**Kick-off memo: three-phase busbar base with cable infeed on the right**

Our panel builders wire every motor starter separately. They need the first module of a plug-together feeder: a busbar base that takes one three-phase supply on its right and feeds two starters. We plan 40,000 a year.

**Fits**
- TH 35 rail (IEC 60715), 7.5 deep and 35 to 35.3 wide. On and off by hand, with a push of at most 120 N. Alternatively, four M4 screws into a panel.
- Two motor starters, 45 wide and 1 kg each. They clip to a rail profile of 35 over the lips and 27 between them, 7.5 proud. Each has two feet 8 wide at 25.5 centres.
- A contactor carrier under each starter, with pegs 27 apart in the bottom edge.
- One connector above each starter: three blades 1.2 thick at 7.6 pitch, 32 A.
- On the left, a bridging plug to the next module. It grips three conductors 2 thick at 12 pitch. Without a neighbour, this end must be finger-safe, yet open by hand.

**Supply cables**
- Up to 25 mm² (IEC 60999, gauge 8.2), fed from the front.
- Opened with a 5.5 screwdriver, leaving both hands free for the cable. No torque setting and no retightening.
- Each clamped cable bears a 135 N pull.

**Electrical**
- 500 V AC, 63 A, 6 kV impulse, IP20.
- Fault current 10 kA r.m.s., 17 kA peak.
- At most 13.6 W lost at full load.
- Ambient -20 to +60 °C.

**Handling**
- It stays on the rail at 3 g downwards with both starters fitted.
- It survives a brief 100 N sideways push where the cables enter.

**Limits**
- 125 wide, 145 high, 100 out from the panel, 420 g.

All sizes are in mm. Processes and suppliers are open.

---

**1. What the brief fixes**

Two 45 mm starters make the body 90 wide, so 35 mm of width is left for three 25 mm² terminals and the left end. An impulse of 6 kV calls for 5.5 mm of clearance between phases. A 3 g jolt on two starters and the module is (2 + 0.37) kg × 3 × 9.81 = 70 N downwards, which the rail foot must resist. A hand must still release it with 120 N.

**2. Terminals in a tower, one above another**

A clamp for this cable needs a spring about 14 wide. Three side by side with 1.5 walls take 48 mm, and 90 + 48 = 138 exceeds 125. Stacked at 38 pitch, they fit a tower 18.3 wide. Each clamp lies along the depth, so the cable goes straight in from the front.

**3. Bars on edge**

At the plug's 12 pitch, flat-lying bars 10 wide would leave 2 mm between phases. On edge, 2 thick and 10 deep, they leave 10 mm. At the notches 9.2 × 2 = 18.4 mm² remains, or 3.4 A/mm² at 63 A.

The cost is that fault forces bend the bars in their thin direction. At 17 kA and 12 mm the force is 0.2 × 17² / 12 = 4.8 N/mm. Over the 25.5 mm between seats that gives 390 N·mm and about 64 MPa, so the strip must be at least half hard.

**4. Body, tower and cover as separate mouldings**

The bars enter their slotted seats from the front. The clamps must enter their rooms sideways, because the tower's front wall carries the cable mouths. One moulding can't accept a welded set of bar, link and clamp from both directions. So the tower is loaded from its open side, closed with a lid, then slid into the base with the bars.

Two hooked keys wedge on lips of the base. A pawl on the lid stops the tower coming forward again, and toes under the screwed cover back it up. If the pawl alone took a 135 N cable pull, it would bear on 7 × 1.16 mm, at 17 MPa.

**5. A clamp meant to stay open**

Screw terminals need a set torque and retightening, so they lose. A stainless loop spring pulls the edge of its window down on the cable, against a copper link. Steel gives the force and copper carries the current.

- The window lifts about 9 over the link, or 8.5 over its 0.5 tooth. The throat is 8.5 and passes the 8.2 gauge.
- The screwdriver runs along a sloping floor under the spring's knee, then up a ramp, where it is meant to stay and leave both hands free.
- Two nested 0.75 leaves share the work. One leaf of equal stiffness would be 0.94 thick and strained 26% more at the same lift. The pair is already near 0.6% at its stop, by estimate.
- The cable is kinked over the tooth, and a pull tightens the window.

**6. Branches and sockets**

Each bar feeds two flat branches, 1.5 × 7, or 3.05 A/mm² at 32 A. They fork astride the bar and pass 6 mm in front of the bars they cross. All three bars are one part: each has notches for every phase position.

Jaws cut from the copper itself would relax when warm. Phosphor bronze leaves, 0.7 × 7, are welded on in pairs. A 1.2 blade bends each by 0.6 over 12 mm, for 3 × 110,000 × 0.2 × 0.6 / 12³ = 23 N.

Moulded cheeks leave a 1.7 slot for the blade and none for a finger. Forked stops behind the branches take the plugging force, and combs on the cover brace the two longer branches.

**7. A rail foot without a moving latch**

A sliding latch adds a moulding and its guides. Here all lips are fixed. The upper ones reach 1.8 behind the rail and the lower ones 1.4. The base is hooked on, pressed down against a wire bow and swung in. The recess is 36.8 high, so a 35.3 rail leaves 1.5 of travel for the 1.4 needed.

The 2 mm wire has a rate of about 32 N/mm. A 35 rail lifts the seated wire 0.4, and release takes 1.4 more: 1.8 × 32 = 58 N. That is less than the 70 N jolt, so the bow needs preload against its shelves. With it I estimate 48 N at rest and 93 N to release.

**8. Left end**

A small cover closes the trough over the bare bar ends. It pushes in from the front, a bead holds it, and a rib in a recess is its finger grip. The plug takes its place. Pulled off with the supply on, the cover would bare 500 V, so before release the bar ends need a fixed guard, in front and at the side, that admits the plug's jaws but no finger. Less than 2 mm is free beside the bar ends, so they may have to be shortened, and the plug's grip on them must then be checked.

**9. Making 40,000 a year**

| Pieces | Process | What it asks |
|---|---|---|
| Base, bar cover, tower, lid, end cover in PA6-GF30 V0 | injection moulding | 0.5° draft, thin walls with ribs, windows in front of the rail lips |
| Bars, branches, links in copper ETP | stamping, then tinning | rounded corners, link bends of one thickness inside |
| Contact leaves in phosphor bronze | stamping, then tinning | a flat lap for welding |
| Clamp and inner springs in 301 stainless | blanking and multi-slide forming | inside radii of five thicknesses or more |
| Rail spring in 301 stainless | wire bending | preload bent in |

The base is hollow behind. As a solid block, 90 × 113.5 × 28.5, it would weigh nearly 400 g alone. Three 2.9 × 9.5 tapping screws are bought.

**10. Order of assembly**

1. Spring the wire bow into the base.
2. Weld the inner springs into the clamp springs.
3. Weld two branches, a link and four leaves to each bar, then hook the clamp over the link.
4. Lay the three sets into the open tower and snap on the lid.
5. Slide the tower into the base from the front until the pawl drops in.
6. Fit the bar cover and drive one screw from the front and two from the back.
7. Test continuity and insulation, then push in the end cover.

**11. Check against the brief**

The model doesn't yet have two changes needed before release: it still lacks the fixed guard at the bar ends and the larger least clearance.

- **Size:** met; 109.8 wide, under 130 high, 87 from the panel on a 7.5 rail.
- **Mass:** met, 369 g.
- **Rail fit:** met for a 35 rail. To be tested at 35.3, where only 0.1 of travel is to spare.
- **Release within 120 N, and 3 g:** to be tested. The estimate is 93 N on a 35 rail and 93 + 0.3 × 32 = 103 N on a 35.3 one. Both lie between 70 and 120, but depend on the bow's preload.
- **Panel screws:** met with 4.8 holes. The lower two have feet 1 high, level with the pads behind the rail lips, and the upper two need 5 mm spacers.
- **Starters:** met for the narrow feet. The hooks have closed sides 9 apart, so a device with a full-width rail foot won't fit.
- **Contactor carriers:** met, notches 27 apart.
- **Connectors:** pitch and blade met; heating at 32 A to be tested.
- **Bridging plug:** thickness and pitch met, bars 2 thick at 12 pitch. The plug's grip is to be tested with the guard from section 8, which may shorten the bar ends.
- **Left end:** missed. It is closed, and opened by hand, but not yet finger-safe once open. The guard from section 8 has to be worked out from the outline of the plug's jaws. With it, the end must pass the IP20 test with this cover off too.
- **Cable size:** to be tested. As drawn, the 8.2 gauge has about 0.2 to spare in the throat and 0.3 under the open clamp.
- **Screwdriver, hands free, no torque:** no torque is met, as a spring does the clamping. Whether the tool stays in by itself, and the push on it, about 75 N and more with a short-tapered blade, are to be tested. If it slips out, the ramp's end must be reshaped.
- **Cable pull of 135 N:** to be tested. I estimate 160 N at the clamp, if edge and tooth both bite. On the rail, a pull on the top cable can load the right upper lip with 135 × 67 / 32 = 283 N. At a lever of 2, a lip flush with the base's back, with a root of 4.5 × 2.35, would bear 283 × 2 × 6 / (4.5 × 2.35²) = 137 MPa, close to what this nylon bears. More width would block the rail spring's way in, so a pad behind each outer lip makes it 1 deeper. On a root of 4.5 × 3.35 that is 283 × 2 × 6 / (4.5 × 3.35²) = 67 MPa. This is the foot's weakest point; panel screws relieve it.
- **Sideways push of 100 N:** to be tested. The tower may move 3 mm before it springs back.
- **63 A and 13.6 W:** to be tested. The longest link and its bar have 0.0175 × (0.1/20 + 0.1/24) = 0.16 mΩ and lose 0.64 W. The contacts decide the rest.
- **500 V and 6 kV:** missed for clearance, the rest to be tested. I estimate the least clearance at 5.5, with nothing to spare. Tolerances can take it below that, so before release this gap must grow by their sum, which is still to be worked out.
- **10 kA:** to be tested.
- **IP20:** to be tested. The finger should stop about 1 mm short of live metal in the cable throats.
- **-20 to +60 °C:** to be tested at full load.

design.py (build123d, millimetres) builds the pieces and their assembly, and ends with product, the parts list, where each made piece names the folder of its shop programs. Its other words: bodies: what moves as one, the first standing still; joins: how the copies of a body hold; joints: a tree, each at 0 in the pose drawn; after: joints that move first; holds_by: the pair that keeps a setting, or hand, or load; flexible: thin and springy; stops: copies that meet at the end of a range; order: each copy with the way it comes from, and how far; show: about six seconds of the product at work; stands: false if it is held, hung or bolted down; mounted: what a wall, door or bench holds; comes_out: pulls right out; flexes: a piece that bends as the hinge; limbs: a latch, tab or flap that bends as part of its piece; yearly: how many are made in a year; spec: the ratings, loads, sizes and flows of such a product; tools: tool points with their payload. Part 1 of 2:

FILE: design.py
from functools import cache
from math import cos, radians, sin, tan

from build123d import *


# x = 0 is the middle of the base and y = 0 its front face. A pair of sizes runs from, to.
DRAFT, WALL, RIB, PLAY, WELD_PLAY, PAST = 0.5, 1.5, 1.2, 0.1, 0.3, 3
CUT = Mode.SUBTRACT

# Base
HALF, HEIGHT, DEPTH, PLATE, SKIN, TOP_Y, SLOT = 45, 113.5, 28.5, 2, 26.5, 25.9, 22.5
SLOTS = [(-SLOT, 0), (SLOT, 0)]
TROUGH_Z, TROUGH_FLOOR, BARRIER_Y, SEAT_X = (72, 112), 25, 11, (7.5, 33)
SILL_X, SILL_Z, RIM_X, WEB_Z = 34.9, 73, 43.8, 70.3
BACK_RIB_X, BACK_RIB_Z, FOOT_RIB_X, FOOT_RIB_Z = (10, 32), (78, 91.5), 32, (6, 14, 21)
RIB_X, RIB_Y, RIB_Z, ROOT = [(0, 0.75), (14.5, 16), (29.5, 31)], 15, (36.6, 43.5), 1.6
PANEL_X, PANEL_Z, PANEL_HOLE, PANEL_TUBE, POCKET_Y = 38, (12, 57.5), 4.8, 7.5, 9.5  # for M4 screws, the upper two over spacers of 5
NOTCH_X, NOTCH_Y, CATCH_X, CATCH_ROOM = 13.5, 20, 4.7, 8
KEY_X, KEY_Y, KEY_Z, UPPER_KEY_X, UPPER_KEY_Z = (41.2, 43.4), 19.5, (24.3, 26.5, 29), 41.6, (68, 70.7, 71.8)
TOP_SCREW, BACK_SCREW, PILOT, CLEAR = (8, 110), (22, 73.2), 2.5, 3.4  # y under the head, z

# DIN foot for a TH 35 rail, IEC 60715, 7.5 or 15 deep. All lips are fixed: the base is pressed down against its spring and swung on or off
RAIL_Y, RAIL_Z, RAIL_W, RAIL_SLOT, RAIL_TRAVEL = 24.5, 30.7, 35, 1.6, 1.8
LIP, LIP_LEAD, BARB, BARB_X, BARB_Y, BARB_Z = 1.8, 0.8, 1.4, 36.8, 27.8, 27.6  # upper lips; lower, ramped lips
LIP_Y, LIP_Z, RAIL_TOP = RAIL_Y + RAIL_SLOT, RAIL_Z + RAIL_W - LIP, RAIL_Z + RAIL_W
PAD_X, PAD_Z, PAD_Y = (40.3, 44.7), (LIP_Z + LIP_LEAD, 75), DEPTH + 1  # pads behind the outer upper lips double their strength
WIRE, BOW_HALF, BOW_FLAT, BOW_LEG, BOW_CORNER, BOW_R, BOW_ANGLE, BOW_GAP = 2, 38.8, 20, 10, 4, 12, 9.4, 34.6  # rail spring
WIRE_Y, WIRE_Z = LIP_Y - PLAY - WIRE / 2, RAIL_Z + BOW_GAP + WIRE / 2

# Hooks and ledges stand in for a TH 35 rail: 35 over the lips, 27 over the trough, 7.5 proud
HOOK_X, HOOK_Z, LEDGE_Z, PROUD, FLANGE = [(4, 16), (29.5, 41.5)], (62.5, 69.7), (34.7, 42), 7.5, 4
LUG_X, LUG_Z, LUG_D, LUG_H, BOSS_Z = (5, 40), 46.2, 5.5, 4.5, 52.5

# Socket hoods
HOOD_W, HOOD_Z, HOOD_Y, HOOD_BACK, HOOD_R = 24, (116, 128), (-24.5, 14.2), 16, 0.8
POLE, CHANNEL_W, FIN_Z, ROOF_Y, GROOVE_Y, GROOVE_Z, CHEEK_Y = 7.6, 6.4, 126.5, -12.8, -9.5, 125.4, -19.7
CHANNELS = [(-POLE, 126.6), (0, 124.3), (POLE, 126.6)]  # x, ceiling
SKIRT_Z, COMB_Y, COMB_Z = 106.2, 5.5, 99

# Tower and end cover
TOWER_X, TOWER_MID, TOWER_NOSE, LID = (45.2, 63.5), 54.5, -56, 1.8
TOWER_FRONT = [(-42, HEIGHT), (-53.8, 40.5), (-53.6, 0)]
TOWER_BACK = [(-2, 0), (-2, 25.5), (RAIL_Y, 25.5), (RAIL_Y, 75), (DEPTH, 75), (27.8, 106.5), (SKIN, HEIGHT)]  # clears the panel while the base is tilted on
TOWER_RIBS = [(-53.9, 40.5), (-49.9, 78.3)]
SNAPS = [((-49.7, 78.3), -9.5, 5, -1), ((-50.5, 0), 90, 4, -1), ((-5.8, 0), 90, 5, 1),
         ((RAIL_Y, 30.5), 180, 7.4, -1), ((RAIL_Y, 65.3), 180, 5.5, 1)]  # place, way in, window's length, side of the tab's root
SNAP_X, SNAP_W, SNAP_TAB = TOWER_X[0] + (LID - PLAY) / 2, 2.8, 10.5
TOP_KEY_X, TOP_KEY_Z, KEY_FRONT, STOUT = (39.7, 42.7), (106, 108.7, 110.5), WALL + PLAY, 2.5
KEYS = [(KEY_X, KEY_Y, (25.5, 28.8), KEY_Z[1::-1], -1), (TOP_KEY_X, TROUGH_FLOOR, (TOP_KEY_Z[0], 110.2), TOP_KEY_Z[1:], 1)]  # hook, end, height, edge and root of the base's lip, way the hook points
SHIELD_X, SHIELD_Y, SHIELD_Z = 40.2, (TROUGH_FLOOR - 1.8, TROUGH_FLOOR), 75.1
PAWL_Y, PAWL_Z, PAWL_BARB, PAWL_RAMP = (4.6, 21), (44.4, 51.4), 1.4, 4.5
CAP_X, CAP_Z, END_WALL_X, END_WALL_Y = 33.8, (73.25, 113.3), (32.3, 33.5), TOP_SCREW[0] + WALL
TONGUE_X, TONGUE_ROOMS, BEAD_Y, BEAD_LIFT = (35.2, 43.55), [(72.3, 75), (110, 114)], 12, 3

# Terminals L1, L2, L3: spring clamps to IEC 60999 for 25 mm2
CABLE_Z, MOUTH_Y, CABLE_W, CABLE_H, FUNNEL_H = (104.5, 66.5, 28.5), (-46, -52.5, -54.5), 13.1, 13.6, 16.4
TOOL_W, TOOL_H, TOOL_DROP = 6.6, 7.8, 21.5
WEDGE_Y = [(-16, -9.4), (-22.8, -12.5), (-21.8, -11.8)]
CLAMP_Y, CLAMP_T, CLAMP_W, CLAMP_OPEN = (-29, -35.5, -38.5), 0.75, 14, 20.3  # opens 8.5 over the link's tooth
LOOP_L, LOOP_R, LOOP_ANGLE, KNEE_R, REST_GAP, POST, POST_SHIFT = 28, 4.5, 161.2, 5.5, 1.4, 5.2, 0.4
WINDOW_W, WINDOW_H, WINDOW_BAR, OPEN_STOP, CABLE_STOP = 9.4, 12.1, 2.5, 7.35, 18
THROAT, THROAT_Z, THROAT_Y, TAPER = 8.5, 0.4, 7, 2.4  # passes the gauge of 8.2 and stops a finger short of the spring
# The screwdriver's floor, from the clamp and the hole's sill: it leads the blade down under the knee, then lifts it
TOOL_FLOOR = [(-13.3, 0), (-1, -1.9), (7, -3), (10.5, -1.7), (13, -0.8), (24, 1.3), (29.5, 1.3)]
TOOL_ROOF, TOOL_GUIDE, FLOOR_T = (-3.3, 6.5), 2.2, 1.4
PARTITIONS = [[(11.7, 97.7)], [(-1, 52.5), (11, 85.5)], [(-7.3, 10.3)]]  # the floors run on between the phases

# Conductors: bars 20 mm2 and links 24 mm2 for 63 A, branches 10.5 mm2 for 32 A
BAR_Z, BAR_T, BAR_W, BAR_X, CRANK, CRANK_X = (104, 92, 80), 2, 10, (-43.3, 60.5), 2, (33, 37)
BAR_Y, LOOP_Z = TROUGH_FLOOR - BAR_W, -BAR_T - CLAMP_T - LOOP_R
BRANCH_T, BRANCH_W, BRANCH_Y, BRANCH_TOP, BRANCH_ROOM, FORK, FORK_SEAT = 1.5, 7, 2, 123.6, 2.2, 6, 0.8
LEAF_T, LEAF_R, LEAF_LEGS, LEAF_BENDS = 0.7, 1.4, (5.5, 11.8, 1.6), (3.6, 38)  # a pair meets at rest and grips a connector's blade of 1.2
LINK_W, LINK_DROP, NECK_W, NECK, TIP = 12, 4.3, 8.8, 6, 3
LINK_BEND = [(2, 30), (-12, 50), (-9, 66)]  # y of the first bend, angle
TOOTH_AT, TOOTH_D, TOOTH_H = 5.1, 2.5, 0.5  # from the link's tip


def at_x(x):
    return Plane.YZ.offset(x)


def at_y(y):
    return Plane.XZ.offset(-y)


def rect(u0, u1, v0, v1, mode=Mode.ADD):
    with Locations(((u0 + u1) / 2, (v0 + v1) / 2)):
        Rectangle(abs(u1 - u0), abs(v1 - v0), mode=mode)


def span(middle, width):
    return middle - width / 2, middle + width / 2


def disc(u, v, d, mode=Mode.ADD):
    with Locations((u, v)):
        Circle(d / 2, mode=mode)


def poly(*corners, mode=Mode.ADD):
    Polygon(*corners, align=None, mode=mode)


def band(path, near, far, mode=Mode.ADD):
    """A strip from near to far under a line of corners."""
    normals = [(Vector(b) - Vector(a)).normalized().cross(Vector(0, 0, 1)) for a, b in zip(path, path[1:])]
    mitres = [(a + b) / (1 + a.dot(b)) for a, b in zip(normals[:1] + normals, normals + normals[-1:])]
    low, high = ([tuple(Vector(corner) + mitre * depth) for corner, mitre in zip(path, mitres)] for depth in (far, near))
    poly(*low, *high[::-1], mode=mode)


def both_sides():
    mirror(about=Plane.YZ)


def pull(part, to, mode=Mode.ADD, angle=DRAFT):
    """Extrudes the last sketch as far as a coordinate, narrowing by the draft."""
    plane = Plane(part.pending_faces[0])
    axis = Vector(*map(abs, plane.z_dir))
    way = axis * (to - plane.origin.dot(axis))
    solids = extrude(amount=way.length, dir=way.normalized(), mode=Mode.PRIVATE).solids()
    if angle:
        solids = [s.draft(s.faces() - s.faces().filter_by(plane), Plane(plane.origin, z_dir=way), angle) for s in solids]
    add(solids, mode=mode)


def lip_lead_in():
    """The chamfer that lets an upper lip over the rail's edge."""
    poly((RAIL_Y, LIP_Z - 0.05), (LIP_Y + LIP_LEAD, LIP_Z - 0.05), (LIP_Y, LIP_Z + LIP_LEAD), (RAIL_Y, LIP_Z + LIP_LEAD))


@cache
def base_front_pockets():
    """All that is sunk into the base from the front."""
    with BuildPart() as p:
        with BuildSketch(at_y(0)):  # bar trough, open at both ends between two rims
            rect(0, SILL_X, *TROUGH_Z)
            rect(0, RIM_X, SILL_Z, TROUGH_Z[1])
            rect(0, HALF + PAST, SILL_Z + WALL, TROUGH_Z[1] - WALL)
            disc(SLOT, BACK_SCREW[1], 9, CUT)
            both_sides()
            rect(SILL_X, HALF + PAST, TOP_KEY_Z[2], HEIGHT, CUT)  # lip for the tower's upper key
            rect(TOP_KEY_X[1], HALF + PAST, TOP_KEY_Z[1], HEIGHT, CUT)
        pull(p, TROUGH_FLOOR)
        with BuildSketch(at_y(TROUGH_FLOOR)):  # barriers between the phases
            for above, below in zip(BAR_Z, BAR_Z[1:]):
                rect(-2 * HALF, 2 * HALF, *span((above + below) / 2, ROOT))
        pull(p, BARRIER_Y, CUT)
        with BuildSketch(at_y(TROUGH_FLOOR)):  # slotted seats of the bars
            for x in SEAT_X:
                rect(*span(x, WALL), WEB_Z, HEIGHT)
            for z in BAR_Z:
                rect(0, HALF, *span(z, BAR_T + 2 * PLAY), CUT)
            both_sides()
        pull(p, BAR_Y + 2, CUT)
        with BuildSketch(at_y(TROUGH_FLOOR)):  # boss of the top screw
            disc(0, TOP_SCREW[1], 6)
            rect(-1.5, 1.5, TOP_SCREW[1], HEIGHT)
        pull(p, TOP_SCREW[0] + WALL, CUT)
        with BuildSketch(at_y(0)):  # seats of the covers
            rect(-SILL_X, SILL_X, HOOK_Z[1], HEIGHT)
            rect(-HALF - PAST, HALF + PAST, SILL_Z, HEIGHT + PAST)
        pull(p, WALL)
        with BuildSketch(at_y(0)):
            rect(-SLOT, SLOT, TOP_SCREW[1], HEIGHT + PAST)
        pull(p, TOP_SCREW[0] + WALL)
        with BuildSketch(at_y(0)), Locations(*SLOTS):
            rect(*span(0, HOOD_W + 0.6), TOP_SCREW[1], HOOD_Z[1] + PAST)
        pull(p, HOOD_Y[1])
        with BuildSketch(at_y(TOP_SCREW[0])):
            disc(0, TOP_SCREW[1], PILOT)
        pull(p, TROUGH_FLOOR - 2)
        with BuildSketch(at_y(0)), Locations(*SLOTS):  # wells for the cover's bosses
            disc(0, BACK_SCREW[1], 6.4)
        pull(p, BACK_SCREW[0] - PLATE)
        with BuildSketch(at_y(0)):  # windows in front of the middle and the lower rail lips
            rect(0, HOOK_X[0][0], LIP_Z - 0.3, WEB_Z + 0.5)
            rect(BARB_X - 0.3, RIM_X, RAIL_Z - 0.25, RAIL_Z + 2.8)
            both_sides()
        pull(p, LIP_Y)
        with BuildSketch(at_x(-3.7)):
            lip_lead_in()
        pull(p, 3.7, angle=0)
        for x, z, depth in (((UPPER_KEY_X, RIM_X), UPPER_KEY_Z, RAIL_Y - WALL), (KEY_X, KEY_Z[::-1], KEY_Y)):  # key grooves
            with BuildSketch(at_y(0)):
                rect(*x, *z[::2])
                rect(x[0], HALF + PAST, *z[:2])
                both_sides()
            pull(p, depth)
        with BuildSketch(at_y(0)):  # notches for contactor bases
            for side in (-1, 1):
                with Locations((SLOT + side * NOTCH_X, 0)):
                    rect(-2, 2, 2, 5)
                    rect(-2 * side, 1.2 * side, -PAST, 2)
            both_sides()
        pull(p, NOTCH_Y)
        with BuildSketch(at_y(0)):  # pockets for the heads of panel screws
            disc(PANEL_X, PANEL_Z[1], 9)
            with Locations((HALF, PANEL_Z[0])):
                SlotCenterToCenter(2 * (HALF - PANEL_X), 10)
            both_sides()
            with Locations(*SLOTS):  # rooms of the catches
                rect(*span(CATCH_X, CATCH_ROOM), -PAST, CATCH_ROOM)
        pull(p, POCKET_Y)
    return p.part


@cache
def base_rear_pockets():
    """The hollows of the ledges and contact stops, sunk from the back."""
    with BuildPart() as p:
        with BuildSketch(at_y(PLATE)):
            rect(RIB_X[0][1], RIB_X[1][0], LEDGE_Z[0] - PLAY, LEDGE_Z[0] + FLANGE)
            rect(RIB_X[2][1], HALF - 1.8, LEDGE_Z[0] - PLAY, LEDGE_Z[0] + FLANGE)
            both_sides()
        pull(p, 1 - PROUD)
        with BuildSketch(at_y(PLATE)):
            for x in LUG_X:
                rect(*span(x, LUG_D - 2 * RIB), LEDGE_Z[0] + 1, LEDGE_Z[1] + RIB)
            both_sides()
        pull(p, WALL - LUG_H)
        with BuildSketch(at_y(HOOD_BACK)), Locations(*SLOTS):
            for x, top in CHANNELS:
                rect(*span(x, 2.4), HOOD_Z[0] + 1.7, top - WALL)
        pull(p, BRANCH_Y + BRANCH_W + WALL)
    return p.part


@cache
def base_top_pockets():
    """The hollows of the hooks, which take a breaker's foot."""
    with BuildPart() as p:
        with BuildSketch(Plane.XY.offset(HOOK_Z[1] + 1)):
            for x0, x1 in HOOK_X:
                rect(x0 + WALL, x1 - WALL, 1 - PROUD, -PLAY)
            both_sides()
        pull(p, HOOK_Z[1] - FLANGE)
    return p.part


@cache
def base_side_pockets():
    """The slots for the rail's flanges, the groove for the end cover's bead and the window for the tower's pawl."""
    with BuildPart() as p:
        with BuildSketch(at_x(HALF + 1)):
            rect(RAIL_Y - 0.05, LIP_Y + 0.05, LIP_Z - 1.5, RAIL_TOP + RAIL_TRAVEL + 0.05)
            lip_lead_in()
        pull(p, 39.5)
        with BuildSketch(at_x(HALF + 1)):
            rect(RAIL_Y - 0.3, LIP_Y + 0.05, RAIL_Z - 0.1, RAIL_Z + 2)
        pull(p, RIM_X - 1)
        mirror(about=Plane.YZ)
        with BuildSketch(at_x(-HALF - 1)):
            rect(BEAD_Y - 1.3, BEAD_Y + 2, SILL_Z - 0.6, SILL_Z + 3)
        pull(p, 0.5 - SILL_X)
        with BuildSketch(at_x(HALF + 1)):
            rect(PAWL_Y[0] - 0.05, PAWL_Y[0] + PAWL_RAMP, PAWL_Z[0] - WELD_PLAY, PAWL_Z[1] + WELD_PLAY)
        pull(p, RIM_X - 1)
    return p.part


def make_base():
    with BuildPart() as rail:  # hooks and ledges
        with BuildSketch(at_y(0)):
            for x in HOOK_X:
                rect(*x, *HOOK_Z)
            rect(0, HOOK_X[0][1], *LEDGE_Z)
            rect(HOOK_X[1][0], HALF, *LEDGE_Z)
            both_sides()
        pull(rail, -PROUD)
        fronts = rail.edges().filter_by(Axis.X).group_by(Axis.Y)[0].group_by(Axis.Z)
        chamfer(fronts[1] + fronts[2], 1.3)
    with BuildPart() as p:
        with BuildSketch(at_y(0)):
            rect(-HALF, HALF, 0, HEIGHT)
        pull(p, DEPTH)
        with BuildSketch(at_y(PLATE)):  # hollow back
            rect(1.8 - HALF, HALF - 1.8, 1.8, WEB_Z)
        pull(p, DEPTH, CUT, -DRAFT)
        with BuildSketch(at_y(DEPTH)):  # fields between the ribs behind the trough
            rect(RIB / 2, HALF - WALL, TROUGH_Z[0], HEIGHT + PAST)
            for x in BACK_RIB_X:
                rect(*span(x, RIB), BACK_RIB_Z[0], HEIGHT + PAST, CUT)
            for z in BACK_RIB_Z:
                rect(0, HALF, *span(z, RIB), CUT)
            for x0, x1, z in ((0, 3.7, WEB_Z), (*span(SLOT, 9), WEB_Z), (33.5, 34.7, WEB_Z), (34, HALF, 75), (40, HALF, WEB_Z)):
                rect(x0, x1, z, BACK_RIB_Z[0], CUT)
            both_sides()
        pull(p, SKIN, CUT)
        with BuildSketch(at_y(PLATE)):  # ribs of the foot
            for x, z in zip((HALF - 1, FOOT_RIB_X + ROOT / 2) * 2, (*FOOT_RIB_Z, RAIL_Z - 0.6)):
                rect(0, x, *span(z, ROOT))
            rect(0, ROOT / 2, FOOT_RIB_Z[1], RAIL_Z)
            rect(*span(FOOT_RIB_X, ROOT), 1, RAIL_Z)
            disc(PANEL_X, PANEL_Z[0], PANEL_TUBE)
            rect(FOOT_RIB_X, HALF - 1, *span(PANEL_Z[0], 3))
            rect(*span(PANEL_X, 3), FOOT_RIB_Z[0], PANEL_Z[0])
            both_sides()
            with Locations(*SLOTS):
                rect(*span(CATCH_X, CATCH_ROOM + 2 * ROOT), 1, CATCH_ROOM + ROOT)
        pull(p, DEPTH)
        with BuildSketch(at_y(PLATE)):  # walls round the notches and under the back screws
            for side in (-1, 1):
                rect(*span(SLOT + side * NOTCH_X, 7), 1, FOOT_RIB_Z[0])
            rect(*span(SLOT, 9), WEB_Z - WALL, WEB_Z + 1)
            both_sides()
        pull(p, BACK_SCREW[0])
        with BuildSketch(at_y(PLATE)):  # walls round the screw pockets
            rect(FOOT_RIB_X, HALF - 1, FOOT_RIB_Z[0], PANEL_Z[0] + 3)
            rect(PANEL_X, HALF - 1, FOOT_RIB_Z[0], PANEL_Z[0] + 6.5)
            disc(PANEL_X, PANEL_Z[0], 13)
            disc(PANEL_X, PANEL_Z[1], 11.4)
            rect(PANEL_X, HALF - 1, *span(PANEL_Z[1], 8))
            both_sides()
        pull(p, POCKET_Y + WALL)
        with BuildSketch(at_y(PLATE)):  # walls round the lower key grooves
            rect(KEY_X[0] - WALL, HALF - 1, FOOT_RIB_Z[2], RAIL_Z - 1)
            both_sides()
        pull(p, KEY_Y + WALL)
        with BuildSketch(at_y(PLATE)):  # low ribs across the rail channel
            rect(*RIB_X[0], RAIL_Z - 1, HOOK_Z[0] + 1)
            rect(*RIB_X[2], RAIL_Z - 1, WEB_Z + 1)
            both_sides()
        pull(p, RIB_Y)
        with BuildSketch(at_y(PLATE)):  # ribs in front of the rail spring
            for x in ((0, HOOK_X[0][0] + WALL), *RIB_X[1:]):
                rect(*x, HOOK_Z[0], WEB_Z + 1)
            both_sides()
        pull(p, WIRE_Y - WIRE / 2 - PLAY)
        with BuildSketch(at_y(PLATE)):  # floor of the rail channel
            for x in RIB_X:
                rect(*x, RAIL_Z - 1, RIB_Z[0] if x[0] else RIB_Z[1])
            rect(*RIB_X[1], HOOK_Z[0], WIRE_Z - 0.68)  # the spring snaps on to this shelf
            rect(*RIB_X[2], HOOK_Z[0], RAIL_TOP)
            disc(PANEL_X, PANEL_Z[1], PANEL_TUBE)
            rect(PANEL_X, HALF - 1, *span(PANEL_Z[1], 3))
            both_sides()
        pull(p, RAIL_Y)
        with BuildSketch(at_x(-2)):
            poly((RIB_Y, RIB_Z[1]), (RAIL_Y, RIB_Z[0]), (RAIL_Y, RIB_Z[1]))
        pull(p, 2, CUT, 0)
        with BuildSketch(at_y(PLATE)):  # outer upper lips
            rect(HOOK_X[1][1] - WALL, HALF - 1, LIP_Z - 0.5, WEB_Z + 1)
            both_sides()
        pull(p, DEPTH)
        with BuildSketch(at_x(-HALF)):  # rail channel with its lead-in, slope of the upper ribs
            poly((RAIL_Y, RAIL_Z), (26.5, RAIL_Z - 0.05), (DEPTH, RAIL_Z - 3.5), (DEPTH, LIP_Z + 0.05), (RAIL_Y, LIP_Z))
            poly((DEPTH, 93), (DEPTH, HEIGHT), (TOP_Y, HEIGHT), (SKIN, 107))
        pull(p, HALF, CUT, 0)
        with BuildSketch(at_y(PLATE)):  # lower lips
            rect(BARB_X, HALF - PLAY, BARB_Z, RAIL_Z + BARB + 0.2)
            both_sides()
        pull(p, BARB_Y)
        with BuildSketch(at_x(-HALF)), Locations((BARB_Y, RAIL_Z + BARB)):  # a ramp over each lip's whole nose
            poly((-BARB, 0), (0, -BARB), (0, 0))
        pull(p, HALF, CUT, 0)
        with BuildSketch(at_y(DEPTH)), Locations(*SLOTS):  # arches over the back screws
            with Locations((0, BACK_SCREW[1] - 2.5)):
                SlotCenterToCenter(5, 6.4, rotation=90)
        pull(p, BACK_SCREW[0], CUT)
        with BuildSketch(at_y(DEPTH)), Locations(*SLOTS):
            rect(*span(CATCH_X, CATCH_ROOM + 0.4), -PAST, CATCH_ROOM + 0.2)
        pull(p, POCKET_Y + WALL, CUT)
        with BuildSketch(at_y(LIP_Y)):  # middle upper lip
            rect(-3.7, 3.7, LIP_Z, WEB_Z + 1)
        pull(p, DEPTH)
        add(base_front_pockets(), mode=CUT)
        with BuildSketch(at_y(HOOD_Y[1])) as s, Locations(*SLOTS):  # back plates of the hoods
            rect(*span(0, HOOD_W), HEIGHT - 1, HOOD_Z[1])
            fillet(s.vertices().group_by(Axis.Y)[-1], HOOD_R)
        pull(p, HOOD_BACK)
        with BuildSketch(at_y(HOOD_BACK)), Locations(*SLOTS):  # gussets
            for side in (-1, 1):
                rect(side * 9.2, side * 10.7, HEIGHT - 1, FIN_Z)
        pull(p, TOP_Y)
        with BuildSketch(at_x(-HALF)):
            poly((HOOD_BACK, FIN_Z - 0.5), (TOP_Y, HEIGHT), (TOP_Y, HOOD_Z[1]), (HOOD_BACK, HOOD_Z[1]))
        pull(p, HALF, CUT, 0)
        with BuildSketch(at_y(HOOD_Y[1])), Locations(*SLOTS):  # forked stops centre the branches and take the plugging force
            for x, top in CHANNELS:
                rect(*span(x, 4.8), HOOD_Z[0] + 0.5, top - 0.3)
        pull(p, BRANCH_Y + BRANCH_W - RIB)
        with BuildSketch(at_y(BRANCH_Y)), Locations(*SLOTS), GridLocations(POLE, 0, 3, 1):
            rect(*span(0, BRANCH_ROOM), HEIGHT + 1, HOOD_Z[1])
        pull(p, BRANCH_Y + BRANCH_W + PLAY, CUT)
        with BuildSketch(at_y(POCKET_Y)), Locations(*SLOTS):  # catches for contactor bases
            rect(*span(CATCH_X, 4.8), 3, 6.6)
        pull(p, 1)
        chamfer(p.edges(Select.LAST).filter_by(Axis.X).group_by(Axis.Y)[0].group_by(Axis.Z)[0], 1.4)
        with BuildSketch(at_y(POCKET_Y + WALL)), Locations(*SLOTS):
            rect(*span(CATCH_X, 4.4), 1.2, 3)
        pull(p, DEPTH)
        add(rail.part)
        with BuildSketch(at_y(0)):  # eyed lugs
            for x in LUG_X:
                rect(*span(x, LUG_D), LEDGE_Z[1] - 1, LUG_Z)
                disc(x, LUG_Z, LUG_D)
                disc(x, LUG_Z, 3.2, CUT)
            both_sides()
        pull(p, -LUG_H)
        with BuildSketch(at_y(0)), Locations(*SLOTS):  # round bosses
            disc(0, BOSS_Z, 8.2)
            disc(0, BOSS_Z, PILOT, CUT)
        pull(p, -PROUD)
        with BuildSketch(at_y(-PROUD)), Locations(*SLOTS):
            disc(0, BOSS_Z, 3.4)
        pull(p, 0.8 - PROUD, CUT)
        with BuildSketch(at_y(DEPTH)):  # pads behind the outer upper lips, and feet level with them for a panel
            rect(*PAD_X, *PAD_Z)
            disc(PANEL_X, PANEL_Z[0], PANEL_TUBE - 0.7)
            both_sides()
        pull(p, PAD_Y)
        with BuildSketch(at_y(PAD_Y)):  # screw holes
            for z in PANEL_Z:
                disc(PANEL_X, z, PANEL_HOLE)
            disc(SLOT, BACK_SCREW[1], CLEAR)
            both_sides()
        pull(p, POCKET_Y, CUT)
        add([base_rear_pockets(), base_top_pockets(), base_side_pockets()], mode=CUT)
    return p.part


@cache
def cover_rear_pockets():
    """The hoods' channels and top grooves, sunk from the back."""
    with BuildPart() as p:
        with BuildSketch(at_y(HOOD_Y[1])), Locations(*SLOTS):
            for x, top in CHANNELS:
                rect(*span(x, CHANNEL_W), HOOD_Z[0], top)
        pull(p, ROOF_Y)
        with BuildSketch(at_y(HOOD_Y[1])):
            with Locations(*SLOTS), GridLocations(POLE, 0, 3, 1):
                rect(*span(0, CHANNEL_W), TROUGH_Z[1] - 1, BRANCH_TOP)
            rect(-END_WALL_X[0] - 0.15, END_WALL_X[0] + 0.15, 0, HOOD_Z[1], Mode.INTERSECT)
        pull(p, WALL)
        with BuildSketch(at_y(ROOF_Y)), Locations(*SLOTS), GridLocations(POLE, 0, 3, 1):  # hollows of the cheeks
            for side in (-1, 1):
                rect(side * 2.1, side * 2.95, HOOD_Z[0] + 0.8, BRANCH_TOP - RIB)
        pull(p, ROOF_Y - 2.5)
        with BuildSketch(at_y(HOOD_Y[1])), Locations(*SLOTS):
            rect(-3.4, 3.4, GROOVE_Z, HOOD_Z[1] + PAST)
        pull(p, GROOVE_Y)
    return p.part


def make_cover():
    with BuildPart() as p:
        with BuildSketch(at_y(HOOD_Y[1])) as s, Locations(*SLOTS):  # hoods
            rect(*span(0, HOOD_W), HEIGHT - 0.3, HOOD_Z[1])
            fillet(s.vertices().group_by(Axis.Y)[-1], HOOD_R)
        pull(p, HOOD_Y[0])
        with BuildSketch(at_x(-HALF)) as s:  # side outline of the fins
            poly((ROOF_Y, FIN_Z), (ROOF_Y, 130), (-30, 130), (-30, 112), (-18.5, 112), (HOOD_Y[0], 114.7), (HOOD_Y[0], FIN_Z - 0.15))
            fillet(s.vertices().sort_by_distance((HOOD_Y[0], FIN_Z))[0], 1.5)
        pull(p, HALF, CUT, 0)
        with BuildSketch(at_y(HOOD_Y[0])), Locations(*SLOTS):  # socket mouths, hollow under them
            rect(*span(0, HOOD_W - 2.9), HEIGHT - 1, HOOD_Z[0] - 1.1)
            with GridLocations(POLE, 0, 3, 1):
                rect(*span(0, CHANNEL_W - 0.5), HOOD_Z[0] + 0.3, HOOD_Z[1])
        pull(p, ROOF_Y, CUT)
        with BuildSketch(at_y(ROOF_Y)), Locations(*SLOTS):  # slit for the connector's latch
            rect(-2.9, 2.9, GROOVE_Z + 0.25, FIN_Z + 0.2)
        pull(p, GROOVE_Y, CUT)
        with BuildSketch(at_y(ROOF_Y)), Locations(*SLOTS), GridLocations(POLE, 0, 3, 1):  # cheeks lead the blades in and keep fingers out
            for side in (-1, 1):
                rect(side * 0.85, side * 4, HOOD_Z[0] - 0.6, BRANCH_TOP + 0.2)
        pull(p, CHEEK_Y, angle=4)
        with BuildSketch(at_y(WALL)):  # plate and its tongue
            rect(0, END_WALL_X[1], SILL_Z, HEIGHT)
            rect(0, SILL_X - PLAY, HOOK_Z[1] + PLAY, SILL_Z)
            rect(0, HOOK_X[0][0] - PLAY, LIP_Z - 0.15, SILL_Z)
            both_sides()
        pull(p, 0)
        with BuildSketch(at_y(TOP_SCREW[0] + WALL)):  # top wall between the hoods
            rect(HOOD_W / 2 - SLOT - 0.5, SLOT - HOOD_W / 2 + 0.5, TROUGH_Z[1] - 1, HEIGHT + 0.07)
        pull(p, WALL)
        with BuildSketch(at_y(HOOD_Y[1])):
            rect(-HALF, HALF, 100, TROUGH_Z[1] + 0.2)
            with Locations(*SLOTS):
                rect(*span(0, HOOD_W + 0.2), 100, HEIGHT)
        pull(p, WALL, CUT)
        with BuildSketch(at_y(WALL)):  # end walls, ribs between the branches, screw pocket
            rect(*END_WALL_X, SILL_Z, SKIRT_Z + 1)
            for side in (-1, 1):
                rect(SLOT + side * 3.1, SLOT + side * 4.5, 78.5, HEIGHT + 1)
            both_sides()
            disc(0, TOP_SCREW[1], 9.6)
            rect(-4.8, 4.8, TOP_SCREW[1], HEIGHT - 0.5)
            rect(-5, 5, HEIGHT - 0.5, HOOD_Z[1], CUT)
        pull(p, TOP_SCREW[0] + WALL)
        with BuildSketch(at_y(WALL)):  # skirts lap the seams beside the hoods
            rect(*END_WALL_X, SKIRT_Z, HEIGHT + 1)
            rect(SLOT - HOOD_W / 2 - 0.2, SLOT - POLE - CHANNEL_W / 2, SKIRT_Z, HEIGHT + 0.2)
            both_sides()
        pull(p, HOOD_Y[1])
        with BuildSketch(at_y(WALL)), Locations(*SLOTS):  # combs brace the two long branches against a short circuit
            rect(-POLE / 2, POLE + 3, *span(COMB_Z, WALL))
            for x in (0, POLE):
                rect(*span(x, BRANCH_ROOM), 0, HEIGHT, CUT)
        pull(p, COMB_Y)
        with BuildSketch(at_y(WALL)):  # fingers that hold the bars down
            for z in BAR_Z:
                rect(*span(SEAT_X[0], WALL), *span(z, 5))
            both_sides()
        pull(p, BAR_Y - PLAY)
        with BuildSketch(at_y(WALL)), Locations(*SLOTS):  # bosses of the back screws
            disc(0, BACK_SCREW[1], 6.2)
        pull(p, BACK_SCREW[0] - PLATE)
        with BuildSketch(at_y(BACK_SCREW[0])), Locations(*SLOTS):
            disc(0, BACK_SCREW[1], PILOT)
        pull(p, PLATE, CUT)
        with BuildSketch(at_y(0)), Locations((0, TOP_SCREW[1] + 3)):
            SlotCenterToCenter(6, 7, rotation=90)
        pull(p, TOP_SCREW[0], CUT)
        with BuildSketch(at_y(TOP_SCREW[0])):
            disc(0, TOP_SCREW[1], CLEAR)
        pull(p, HOOD_Y[1], CUT)
        add(cover_rear_pockets(), mode=CUT)
    return p.part


def tower_outline(inset=0):
    with BuildSketch(mode=Mode.PRIVATE) as s:
        with BuildLine():
            ThreePointArc(*TOWER_FRONT)
            Polyline(TOWER_FRONT[-1], *TOWER_BACK, TOWER_FRONT[0])
        make_face()
        if inset:
            offset(amount=-inset, kind=Kind.INTERSECTION)
    return s.sketch


def snap_marks(near, far, width=None):
    """A rectangle at each snap of the tower, from near to far inside its outline."""
    for place, way, length, _ in SNAPS:
        with Locations(Location(place, way)):
            rect(near, far, *span(0, width or length))


def link_path(phase):
    """Corners of a link's centre line, as (y, z)."""
    y, angle = LINK_BEND[phase]
    low, high = CABLE_Z[phase] - LINK_DROP - BAR_T / 2, BAR_Z[phase] - BAR_T
    return [(CLAMP_Y[phase] - TIP, low), (y, low), (y + (high - low) / tan(radians(angle)), high), (TROUGH_FLOOR - CRANK, high)]


def tool_floor(phase):
    """Corners of the wall that bears the screwdriver and parts two phases, from the front to the back."""
    y, sill, rest = CLAMP_Y[phase], CABLE_Z[phase] - TOOL_DROP, PARTITIONS[phase]
    return [(TOWER_NOSE, sill), *[(y + u, sill + v) for u, v in TOOL_FLOOR], *rest, (DEPTH, rest[-1][1])]


@cache
def tower_rooms():
    """The inside of the tower, sunk from the lid's side."""
    seat, floor = TOWER_X[0] + LID, TOWER_X[1] - WALL
    posts = [(y + LOOP_L + POST_SHIFT, z - LINK_DROP + LOOP_Z - POST_SHIFT) for y, z in zip(CLAMP_Y, CABLE_Z)]
    with BuildPart() as p:
        with BuildSketch(at_x(TOWER_X[0])):
            add(tower_outline(WALL))
        pull(p, floor)
        with BuildSketch(at_x(floor)):
            for phase, (y, z, (y0, y1)) in enumerate(zip(CLAMP_Y, CABLE_Z, WEDGE_Y)):
                sill = z - TOOL_DROP
                rect(TOWER_NOSE, y - THROAT_Y, *span(z, FUNNEL_H))  # funnel
                rect(TOWER_NOSE, y - TIP - 0.5, *span(z + THROAT_Z, THROAT + 2 * WALL))  # throat
                rect(y - THROAT_Y, y + 8, z + OPEN_STOP, z + OPEN_STOP + WALL)  # stop against overtravel
                rect(y + CABLE_STOP, y + CABLE_STOP + STOUT, z - LINK_DROP + 0.8, z + 11.5)  # cable stop
                rect(y0 - WALL, y1 + WALL, sill - 6.4, sill + 0.5)  # block under the ramp
                band(tool_floor(phase)[3:8], -PAST, 0, CUT)
                band(tool_floor(phase), 0, FLOOR_T)
                band([(u, v + TOOL_H) for u, v in tool_floor(phase)[:2]] + [(y + TOOL_ROOF[0], sill + TOOL_ROOF[1])], -WALL, 0)
            rect(*SHIELD_Y, SHIELD_Z, HEIGHT)  # roots of the shield and the keys
            rect(SHIELD_Y[0], DEPTH, BAR_Z[0] + WALL, HEIGHT)
            for _, end, (low, high), _, _ in KEYS:
                rect(KEY_FRONT - 0.15, end + 0.15, low - 0.15, high + 0.15)
            for z in PAWL_Z:  # ribs back the lid at its pawl's root
                rect(PAWL_Y[1], RAIL_Y, *span(z, WALL))
        pull(p, seat, CUT)
        with BuildSketch(at_x(floor)), Locations(*posts):  # tapered posts find the loops and hold them against the cables' pull
            Circle(POST / 2)
        pull(p, seat, CUT, 2)
        with BuildSketch(at_x(seat)), Locations(*posts):
            Circle(POST / 2 - WALL)
        pull(p, floor)
        add(terminal_ribs(), mode=CUT)
    return p.part


@cache
def terminal_ribs():
    """Ribs on the tower's wall, and mirrored on its lid."""
    with BuildPart() as p:
        with BuildSketch(at_x(TOWER_X[1] - WALL)):  # ledges hold the links against the screwdriver's push
            for y, z in zip(CLAMP_Y, CABLE_Z):
                rect(y + 4, y + CABLE_STOP - WALL, z - LINK_DROP + PLAY, z - LINK_DROP + PLAY + LID)
        pull(p, TOWER_MID + THROAT / 2)
        chamfer(p.edges().filter_by(Axis.Y).group_by(Axis.X)[0], 0.5)
        with BuildSketch(at_x(TOWER_X[1] - WALL)):  # guides of its shank
            for phase in range(3):
                band(tool_floor(phase)[1:3], -TOOL_GUIDE - RIB, -TOOL_GUIDE)
        pull(p, TOWER_MID + TOOL_W / 2 + PLAY)
    return p.part


@cache
def tower_openings():
    """Cable funnels, probe notches and tool holes, sunk from the front."""
    with BuildPart() as p:
        for face, y, z in zip(MOUTH_Y, CLAMP_Y, CABLE_Z):
            with BuildSketch(at_y(TOWER_NOSE)), Locations((TOWER_MID, z)):
                RectangleRounded(CABLE_W, CABLE_H, 2.6)
            pull(p, y - THROAT_Y - TAPER)
            bottom = p.faces(Select.LAST).filter_by(Plane.XZ).sort_by(Axis.Y)[-1]
            with BuildSketch(at_y(y - THROAT_Y)) as throat, Locations((TOWER_MID, z + THROAT_Z)):
                RectangleRounded(THROAT, THROAT, 2.6)
            pull(p, y - TIP)
            loft([bottom, throat.sketch.face()], ruled=True)
            with BuildSketch(at_y(TOWER_NOSE)), Locations((TOWER_MID, z - CABLE_H / 2)):
                SlotCenterToCenter(1.8, 2.7, rotation=90)
            pull(p, face + 3.5)
            with BuildSketch(at_y(TOWER_NOSE)), Locations((TOWER_MID, z - TOOL_DROP)):
                rect(-TOOL_W / 2, TOOL_W / 2, 0, TOOL_H)
            pull(p, face + 3.5)
    return p.part


@cache
def tower_windows():
    """The windows in the side wall, which reach down to the barbs."""
    with BuildPart() as p:
        with BuildSketch(at_x(TOWER_X[1])):
            snap_marks(1.3, 4.8)
        pull(p, SNAP_X)
    return p.part


@cache
def key_grooves():
    """Tapered grooves that wedge on the base's two lips without play."""
    lean = DEPTH * tan(radians(DRAFT))
    with BuildPart() as p:
        with BuildSketch(at_y(DEPTH)):
            for x, _, _, (edge, root), way in KEYS:
                rect(x[1] - lean, HALF + lean - 0.04, edge - way * lean, root)
        pull(p, KEY_FRONT - 1)
    return p.part


def make_tower():
    with BuildPart() as p:
        with BuildSketch(at_x(TOWER_X[0])):
            add(tower_outline())
            for place in TOWER_RIBS:
                disc(*place, 1.7)
        pull(p, TOWER_X[1])
        add(tower_rooms(), mode=CUT)
        with BuildSketch(at_x(SNAP_X)):  # barbs with a lead-in
            snap_marks(0.7, WALL + 0.55, SNAP_W)
        pull(p, TOWER_X[0], angle=30)
        with BuildSketch(at_x(TOWER_X[1])):  # cored wedges under the tool floors
            for (y0, y1), z in zip(WEDGE_Y, CABLE_Z):
                with Locations((0, z - TOOL_DROP - 5)):
                    poly((y0, 0), (y1, 0), (y1, 2.7), (y1 - 0.8, 3.5), (y1 - 2.5, 3.5), (y0 + 1.5, 2), (y0, 1.2))
        pull(p, TOWER_X[0] + LID + WALL, CUT)
        for x, end, z, _, _ in KEYS:  # two rigid hooked keys slide into the base from the front
            with BuildSketch(at_x(TOWER_X[0] + LID)):
                rect(KEY_FRONT, end, *z)
            pull(p, x[0] + 0.25)
        with BuildSketch(at_x(KEY_X[1])):
            rect(KEY_FRONT + PLAY, KEY_Y - PLAY, KEY_Z[0] + 0.3, KEY_Z[1])
        pull(p, KEY_X[0] + 0.25)
        for end, x in ((TROUGH_FLOOR - PLAY, CAP_X + 0.3), (BAR_Y + 1.8, END_WALL_X[0])):  # the screwed cover holds this toe down
            with BuildSketch(at_x(TOP_KEY_X[0] + 0.25)):
                rect(HOOD_Y[1], end, SKIRT_Z, TOP_KEY_Z[2] - 0.5)
            pull(p, x)
        with BuildSketch(at_x(TOWER_X[0] + LID)):  # a shield behind the bars laps the seam: 9 of creepage to the panel
            rect(SHIELD_Y[0] + 0.15, SHIELD_Y[1] - 0.15, SHIELD_Z, SKIRT_Z + 1)
            for above, below in zip(BAR_Z, BAR_Z[1:]):
                rect(0, DEPTH, *span((above + below) / 2, ROOT + WELD_PLAY), CUT)
        pull(p, SHIELD_X)
        with BuildSketch(at_x(TOWER_X[0])):  # pads bear on the base's drafted side
            rect(RAIL_Y - WALL + PLAY, RAIL_Y - PLAY, RAIL_Z + 3, LIP_Z - 2)
            rect(RAIL_Y - 3, TOP_Y, HEIGHT - WALL + PLAY, HEIGHT - 0.3)
        pull(p, HALF - 0.2)
        add([tower_openings(), tower_windows(), key_grooves()], mode=CUT)
    return p.part


def make_lid():
    with BuildPart() as p:
        with BuildSketch(at_x(TOWER_X[0] + LID)):
            add(tower_outline(WALL + PLAY))
            for z in BAR_Z:
                rect(BAR_Y - CRANK - WELD_PLAY, DEPTH, *span(z, BAR_T + WELD_PLAY), CUT)
            rect(RAIL_Y - WALL - PLAY, DEPTH, SHIELD_Z, HEIGHT, CUT)  # the shield and the keys pass
            rect(BAR_Y - CRANK - WELD_PLAY, DEPTH, BAR_Z[0], SKIRT_Z, CUT)
            for _, _, (low, high), _, _ in KEYS:
                rect(WALL, DEPTH, low - PLAY, high + PLAY, CUT)
        pull(p, TOWER_X[0])
        with BuildSketch(at_x(TOWER_X[0])):  # seats of the tower's barbs
            snap_marks(0, WALL + 0.8, SNAP_W + 0.8)
        pull(p, TOWER_X[0] + LID / 2, CUT)
        with BuildSketch(at_x(TOWER_X[0])):  # slots make each seat a sprung tab
            for place, way, _, side in SNAPS:
                with Locations(Location(place, way)):
                    poly(*[(u, side * v) for u, v in ((0, -1.6), (0, -3.6), (4.6, -3.6), (4.6, SNAP_TAB), (3.4, SNAP_TAB), (3.4, -1.6))][::side])
        pull(p, TOWER_X[0] + LID, CUT)
        with BuildSketch(at_x(TOWER_X[0])):  # a pawl drops into the base's side, and a pull on the cables presses it deeper
            rect(PAWL_Y[0] - 0.8 - RIB, PAWL_Y[1], PAWL_Z[0] - RIB, PAWL_Z[1] + RIB)
            rect(PAWL_Y[0] - 0.8, DEPTH, *PAWL_Z, CUT)
        pull(p, TOWER_X[0] + LID, CUT)
        with BuildSketch(Plane.XY.offset(PAWL_Z[0])), Locations((TOWER_X[0], PAWL_Y[0])):
            poly((0, 0), (0, PAWL_RAMP), (-PAWL_BARB, 1), (-PAWL_BARB, 0))
        pull(p, PAWL_Z[1], angle=0)
        with BuildSketch(at_x(TOWER_X[0] + LID)):  # ribs lap the tower's walls where live metal lies near the seam
            for path in [tool_floor(phase)[2:5] for phase in range(3)] + [tool_floor(phase)[len(TOOL_FLOOR):] for phase in range(2)]:
                band(path, FLOOR_T - 0.05, FLOOR_T + 0.9)
            rect(RAIL_Y - 2, 2 * DEPTH, 0, HEIGHT, CUT)
            y, z = TOWER_BACK[1]
            band([(1, z), (y, z), (y, PARTITIONS[2][0][1] + PLAY)], WALL + PLAY, WALL + RIB)
        pull(p, TOWER_MID - TOOL_W / 2)
        add(terminal_ribs().mirror(at_x(TOWER_MID)))
        with BuildSketch(at_x(TOWER_X[0])):  # bridge over the right end of the trough
            rect(0, WALL, *CAP_Z)
        pull(p, CAP_X)
        for front, x in ((1, CAP_X), (END_WALL_Y, END_WALL_X[0])):  # a foot stands on the trough's rim and reaches under the cover
            with BuildSketch(at_x(TOWER_X[0])):
                rect(front, HOOD_Y[1], SILL_Z + WALL + 0.15, SILL_Z + 3.3)
            pull(p, x)
    return p.part


@cache
def end_cover_grips():
    with BuildPart() as p:
        with BuildSketch(at_x(-HALF - PLAY - RIB)):
            poly((-1, 79.4), (5, 81), (5, 106), (-1, 107.7))
            rect(1.2, 6, 93, 95, CUT)
        pull(p, -CAP_X - 2.4)
    return p.part


@cache
def end_cover_slits():
    """Slits that ride on the trough's rims."""
    with BuildPart() as p:
        with BuildSketch(at_y(DEPTH)):
            for z in TONGUE_ROOMS:
                rect(-HALF - 0.35, 0.25 - TONGUE_X[1], *z)
        pull(p, WALL)
    return p.part


def make_end_cover():
    with BuildPart() as p:
        with BuildSketch(at_x(-HALF - PLAY)):  # side plate
            poly((0, CAP_Z[0]), (SKIN, CAP_Z[0]), (DEPTH, 80), (DEPTH, 93), (SKIN, 107), (SKIN, CAP_Z[1]), (0, CAP_Z[1]))
        pull(p, -HALF - PLAY - RIB)
        with BuildSketch(at_x(-HALF - PLAY)):  # front
            rect(0, WALL, *CAP_Z)
            poly((0, 78.2), (6.4, 79.9), (6.4, 107.1), (0, 108.9))
        pull(p, -CAP_X)
        with BuildSketch(at_x(-TONGUE_X[1])):  # tongues behind the trough's rims, the lower with a ramped bead
            rect(1, BEAD_Y + 3, CAP_Z[0], CAP_Z[0] + RIB)
            rect(1, BEAD_Y + 3, TROUGH_Z[1] - 0.25 - RIB, TROUGH_Z[1] - 0.25)
            with Locations((BEAD_Y, CAP_Z[0])):
                poly((-1.1, 0), (-0.6, -0.6), (0.2, -0.6), (1.6, 0))
        pull(p, -TONGUE_X[0])
        add([end_cover_grips(), end_cover_slits()], mode=CUT)
    return p.part


def flat_blank(corners, thickness):
    with BuildPart() as p:
        with BuildSketch() as s:
            poly(*[(u, v) for u, v, _ in corners])
            for u, v, radius in corners:
                fillet(s.vertices().sort_by_distance((u, v))[0], radius)
        extrude(amount=thickness)
    return p.part


def busbar_outline():
    """Corners as (x, y, radius). Both ends are cranked away from the panel, and notches place the branches' forks."""
    def edge(y, shift):
        near, far = (x + shift for x in CRANK_X)
        return [(x, y - CRANK * (abs(x) > near), BAR_T / 2) for x in (BAR_X[0], -far, -near, near, far, BAR_X[1])]
    notches = [(x + pole + side * (BRANCH_T + PLAY) / 2, BAR_Y + depth, 0.3) for x, _ in SLOTS for pole in (-POLE, 0, POLE)
               for side, depth in ((-1, 0), (-1, FORK_SEAT), (1, FORK_SEAT), (1, 0))]
    front = edge(BAR_Y, 0)
    return front[:3] + notches + front[3:] + edge(TROUGH_FLOOR, 2.5)[::-1]


def make_busbar():
    return flat_blank(busbar_outline(), BAR_T)


def branch_outline(phase):
    """A leg that rises into the hood from a fork astride the bar: corners as (y, z, radius)."""
    z, back, tip = BAR_Z[phase], BRANCH_Y + BRANCH_W, BAR_Y + FORK
    arm, slot, root = BRANCH_W / 2, BAR_T / 2 + 0.03, BAR_Y + FORK_SEAT - 0.3
    return [(BRANCH_Y, BRANCH_TOP, 0.8), (BRANCH_Y, z - arm, 3), (tip, z - arm, 0.8), (tip, z - slot, 0.8), (root, z - slot, 0.3),
            (root, z + slot, 0.3), (tip, z + slot, 0.8), (tip, z + arm, 0.8), (back, z + arm, 0.8), (back, BRANCH_TOP, 0.8)]


def make_branch(phase):
    return flat_blank(branch_outline(phase), BRANCH_T)


def make_contact_leaf():
    """One jaw of a socket: lap, sprung arm and flared tip. The origin is at the lap's end, on the branch."""
    with BuildPart() as p:
        with BuildLine() as line:
            run = PolarLine((LEAF_T / 2, LEAF_LEGS[0]), LEAF_LEGS[0], -90)
            for angle, length in zip((-LEAF_BENDS[0], LEAF_BENDS[1]), LEAF_LEGS[1:]):
                bend = JernArc(run @ 1, run % 1, LEAF_R + LEAF_T / 2, angle)
                run = PolarLine(bend @ 1, length, direction=bend % 1)
        with BuildSketch(at_y(LEAF_LEGS[0])):
            rect(0, LEAF_T, -BRANCH_W / 2, BRANCH_W / 2)
        sweep(path=line.wire())
    return p.part


def make_link(phase):
    path = link_path(phase)
    with BuildPart() as p:
        with BuildLine(Plane.YZ) as line:
            FilletPolyline(*path, radius=1.5 * BAR_T)
        with BuildSketch(Plane((0, *path[0]), x_dir=(1, 0, 0), z_dir=(0, 1, 0))):
            Rectangle(LINK_W, BAR_T)
        sweep(path=line.wire())
        with BuildSketch():  # the neck goes through the spring's window
            rect(NECK_W / 2, LINK_W, path[0][0], path[0][0] + NECK)
            both_sides()
        extrude(amount=HEIGHT, mode=CUT)
        for face, mode in ((BAR_T / 2, Mode.ADD), (-BAR_T / 2, CUT)):  # a half-sheared tooth: the window's edge kinks the cable over its sharp rim
            with BuildSketch(Plane.XY.offset(path[0][1] + face)):
                disc(0, path[0][0] + TOOTH_AT, TOOTH_D)
            extrude(amount=TOOTH_H, mode=mode)
    return p.part


def clamp_legs():
    """Straight lengths of the clamp spring: resting leg, back, window leg."""
    loop, knee, slope = LOOP_R + CLAMP_T / 2, KNEE_R + CLAMP_T / 2, radians(180 - LOOP_ANGLE)
    back = (LOOP_L - KNEE_R - CLAMP_T + (loop - knee) * sin(slope)) / cos(slope)
    return LOOP_L - REST_GAP, back, WINDOW_BAR - LOOP_Z + (loop - knee) * cos(slope) + back * sin(slope)


def make_clamp_spring():
    """The origin is the window's edge, which is left sharp: it bites the cable, and a pull draws it tighter."""
    rest, back, leg = clamp_legs()
    start = (REST_GAP, -BAR_T - CLAMP_T / 2)
    with BuildPart() as p:
        with BuildLine(mode=Mode.PRIVATE) as line:
            a = PolarLine(start, rest, 0)
            b = JernArc(a @ 1, a % 1, LOOP_R + CLAMP_T / 2, -LOOP_ANGLE)
            c = PolarLine(b @ 1, back, direction=b % 1)
            d = JernArc(c @ 1, c % 1, KNEE_R + CLAMP_T / 2, LOOP_ANGLE - 270)
            PolarLine(d @ 1, leg, direction=d % 1)
        with BuildSketch(Plane((0, *start), x_dir=(1, 0, 0), z_dir=(0, 1, 0))):
            Rectangle(CLAMP_W, CLAMP_T)
        sweep(path=Plane.YZ * line.wire())
        with BuildSketch(at_y(CLAMP_T)), Locations((0, -WINDOW_H / 2)):
            RectangleRounded(WINDOW_W, WINDOW_H, CLAMP_T / 2)
        extrude(amount=CLAMP_T, mode=CUT)
    return p.part


def make_inner_spring():
    """A second leaf, sprung into the clamp spring's loop, doubles its grip at the same strain, 0.6% at the stop."""
    rest, back, _ = clamp_legs()
    start = (REST_GAP, -BAR_T - 1.5 * CLAMP_T)
    with BuildPart() as p:
        with BuildLine(mode=Mode.PRIVATE) as line:
            a = PolarLine(start, rest, 0)
            b = JernArc(a @ 1, a % 1, LOOP_R - CLAMP_T / 2, -LOOP_ANGLE)
            PolarLine(b @ 1, back, direction=b % 1)
        with BuildSketch(Plane((0, *start), x_dir=(1, 0, 0), z_dir=(0, 1, 0))):
            Rectangle(CLAMP_W, CLAMP_T)
        sweep(path=Plane.YZ * line.wire())
    return p.part


def make_rail_spring():
    """A wire bow that presses on the rail with both ends of its flat: about 48 N, and 93 N to free the lower lips."""
    x, rise = BOW_HALF - BOW_CORNER * cos(radians(BOW_ANGLE)), tan(radians(BOW_ANGLE))
    with BuildPart() as p:
        with BuildLine() as line:
            a = FilletPolyline((0, 0, 0), (BOW_FLAT, 0, 0), (x, 0, (x - BOW_FLAT) * rise), radius=BOW_R)
            b = TangentArc(a @ 1, a @ 1 + (a % 1 - Vector(0, 1, 0)) * BOW_CORNER, tangent=a % 1)
            Line(b @ 1, b @ 1 - Vector(0, BOW_LEG - BOW_CORNER, 0))
        with BuildSketch(Plane.YZ):
            Circle(WIRE / 2)
        sweep(path=line.wire())
        mirror(about=Plane.YZ)
    return p.part


def make_screw():
    with BuildPart() as p:
        with BuildSketch(Plane.XZ) as s:
            poly((0, -9.5), (0.3, -9.5), (1.45, -7.2), (1.45, 0), (2.75, 0), (2.75, 2.4), (0, 2.4))
            fillet(s.vertices().sort_by_distance((2.75, 2.4))[0], 1.2)
        revolve(axis=Axis.Z)
        with BuildSketch(Plane.XY.offset(2.4)):
            Rectangle(3, 0.7)
            Rectangle(0.7, 3)
        extrude(amount=-1.5, mode=CUT)
    return p.part

if __name__ == "__main__":
    busbar, leaf, clamp, inner, screw = make_busbar(), make_contact_leaf(), make_clamp_spring(), make_inner_spring(), make_screw()
    branches = [make_branch(phase) for phase in range(3)]
    assembly = Compound(children=[
        Location() * make_base(),  # Base-1
        Location() * make_cover(),  # Bar cover-1
        Location() * make_tower(),  # Tower-1
        Location() * make_lid(),  # Tower lid-1
        Location() * make_end_cover(),  # End cover-1
        *[Location((0, 0, z - BAR_T / 2)) * busbar for z in BAR_Z],  # Busbar
        *[Location(at_x(x - POLE - BRANCH_T / 2)) * branches[0] for x, _ in SLOTS],  # Branch L1
        *[Location(at_x(x - BRANCH_T / 2)) * branches[1] for x, _ in SLOTS],  # Branch L2
        *[Location(at_x(x + POLE - BRANCH_T / 2)) * branches[2] for x, _ in SLOTS],  # Branch L3
        *[Location((x + pole, BRANCH_Y, BRANCH_TOP - BRANCH_W / 2), (0, turn, 0)) * Pos(BRANCH_T / 2) * leaf for pole in (-POLE, 0, POLE) for x, _ in SLOTS for turn in (0, 180)],  # Contact leaf
        Location((TOWER_MID, 0, 0)) * make_link(0),  # Link L1-1
        Location((TOWER_MID, 0, 0)) * make_link(1),  # Link L2-1
        Location((TOWER_MID, 0, 0)) * make_link(2),  # Link L3-1
        *[Location((TOWER_MID, y, z - LINK_DROP)) * clamp for y, z in zip(CLAMP_Y, CABLE_Z)],  # Clamp spring
        *[Location((TOWER_MID, y, z - LINK_DROP)) * inner for y, z in zip(CLAMP_Y, CABLE_Z)],  # Inner spring
        Location((0, WIRE_Y, WIRE_Z)) * make_rail_spring(),  # Rail spring-1
        Location((0, *TOP_SCREW), (90, 0, 0)) * screw,  # Screw-1
        *[Location((x, *BACK_SCREW), (-90, 0, 0)) * screw for x, _ in SLOTS],  # Screw
    ])

PHASES = (1, 2, 3)
TERMINALS = list(zip(PHASES, CLAMP_Y, CABLE_Z))
MOULDED = {"material": "PA6-GF30 V0", "finish": "#53667c plastic"}
COPPER = {"material": "copper ETP", "finish": "tin"}
SPRING = {"material": "stainless spring steel 301", "finish": "stainless steel"}  # 1.4310 of 1700 MPa, tempered after forming
FRONT, BACK = [0, -1, 0], [0, 1, 0]
product = {
    "name": "Three-phase busbar base with right-hand infeed",
    "yearly": 40000,
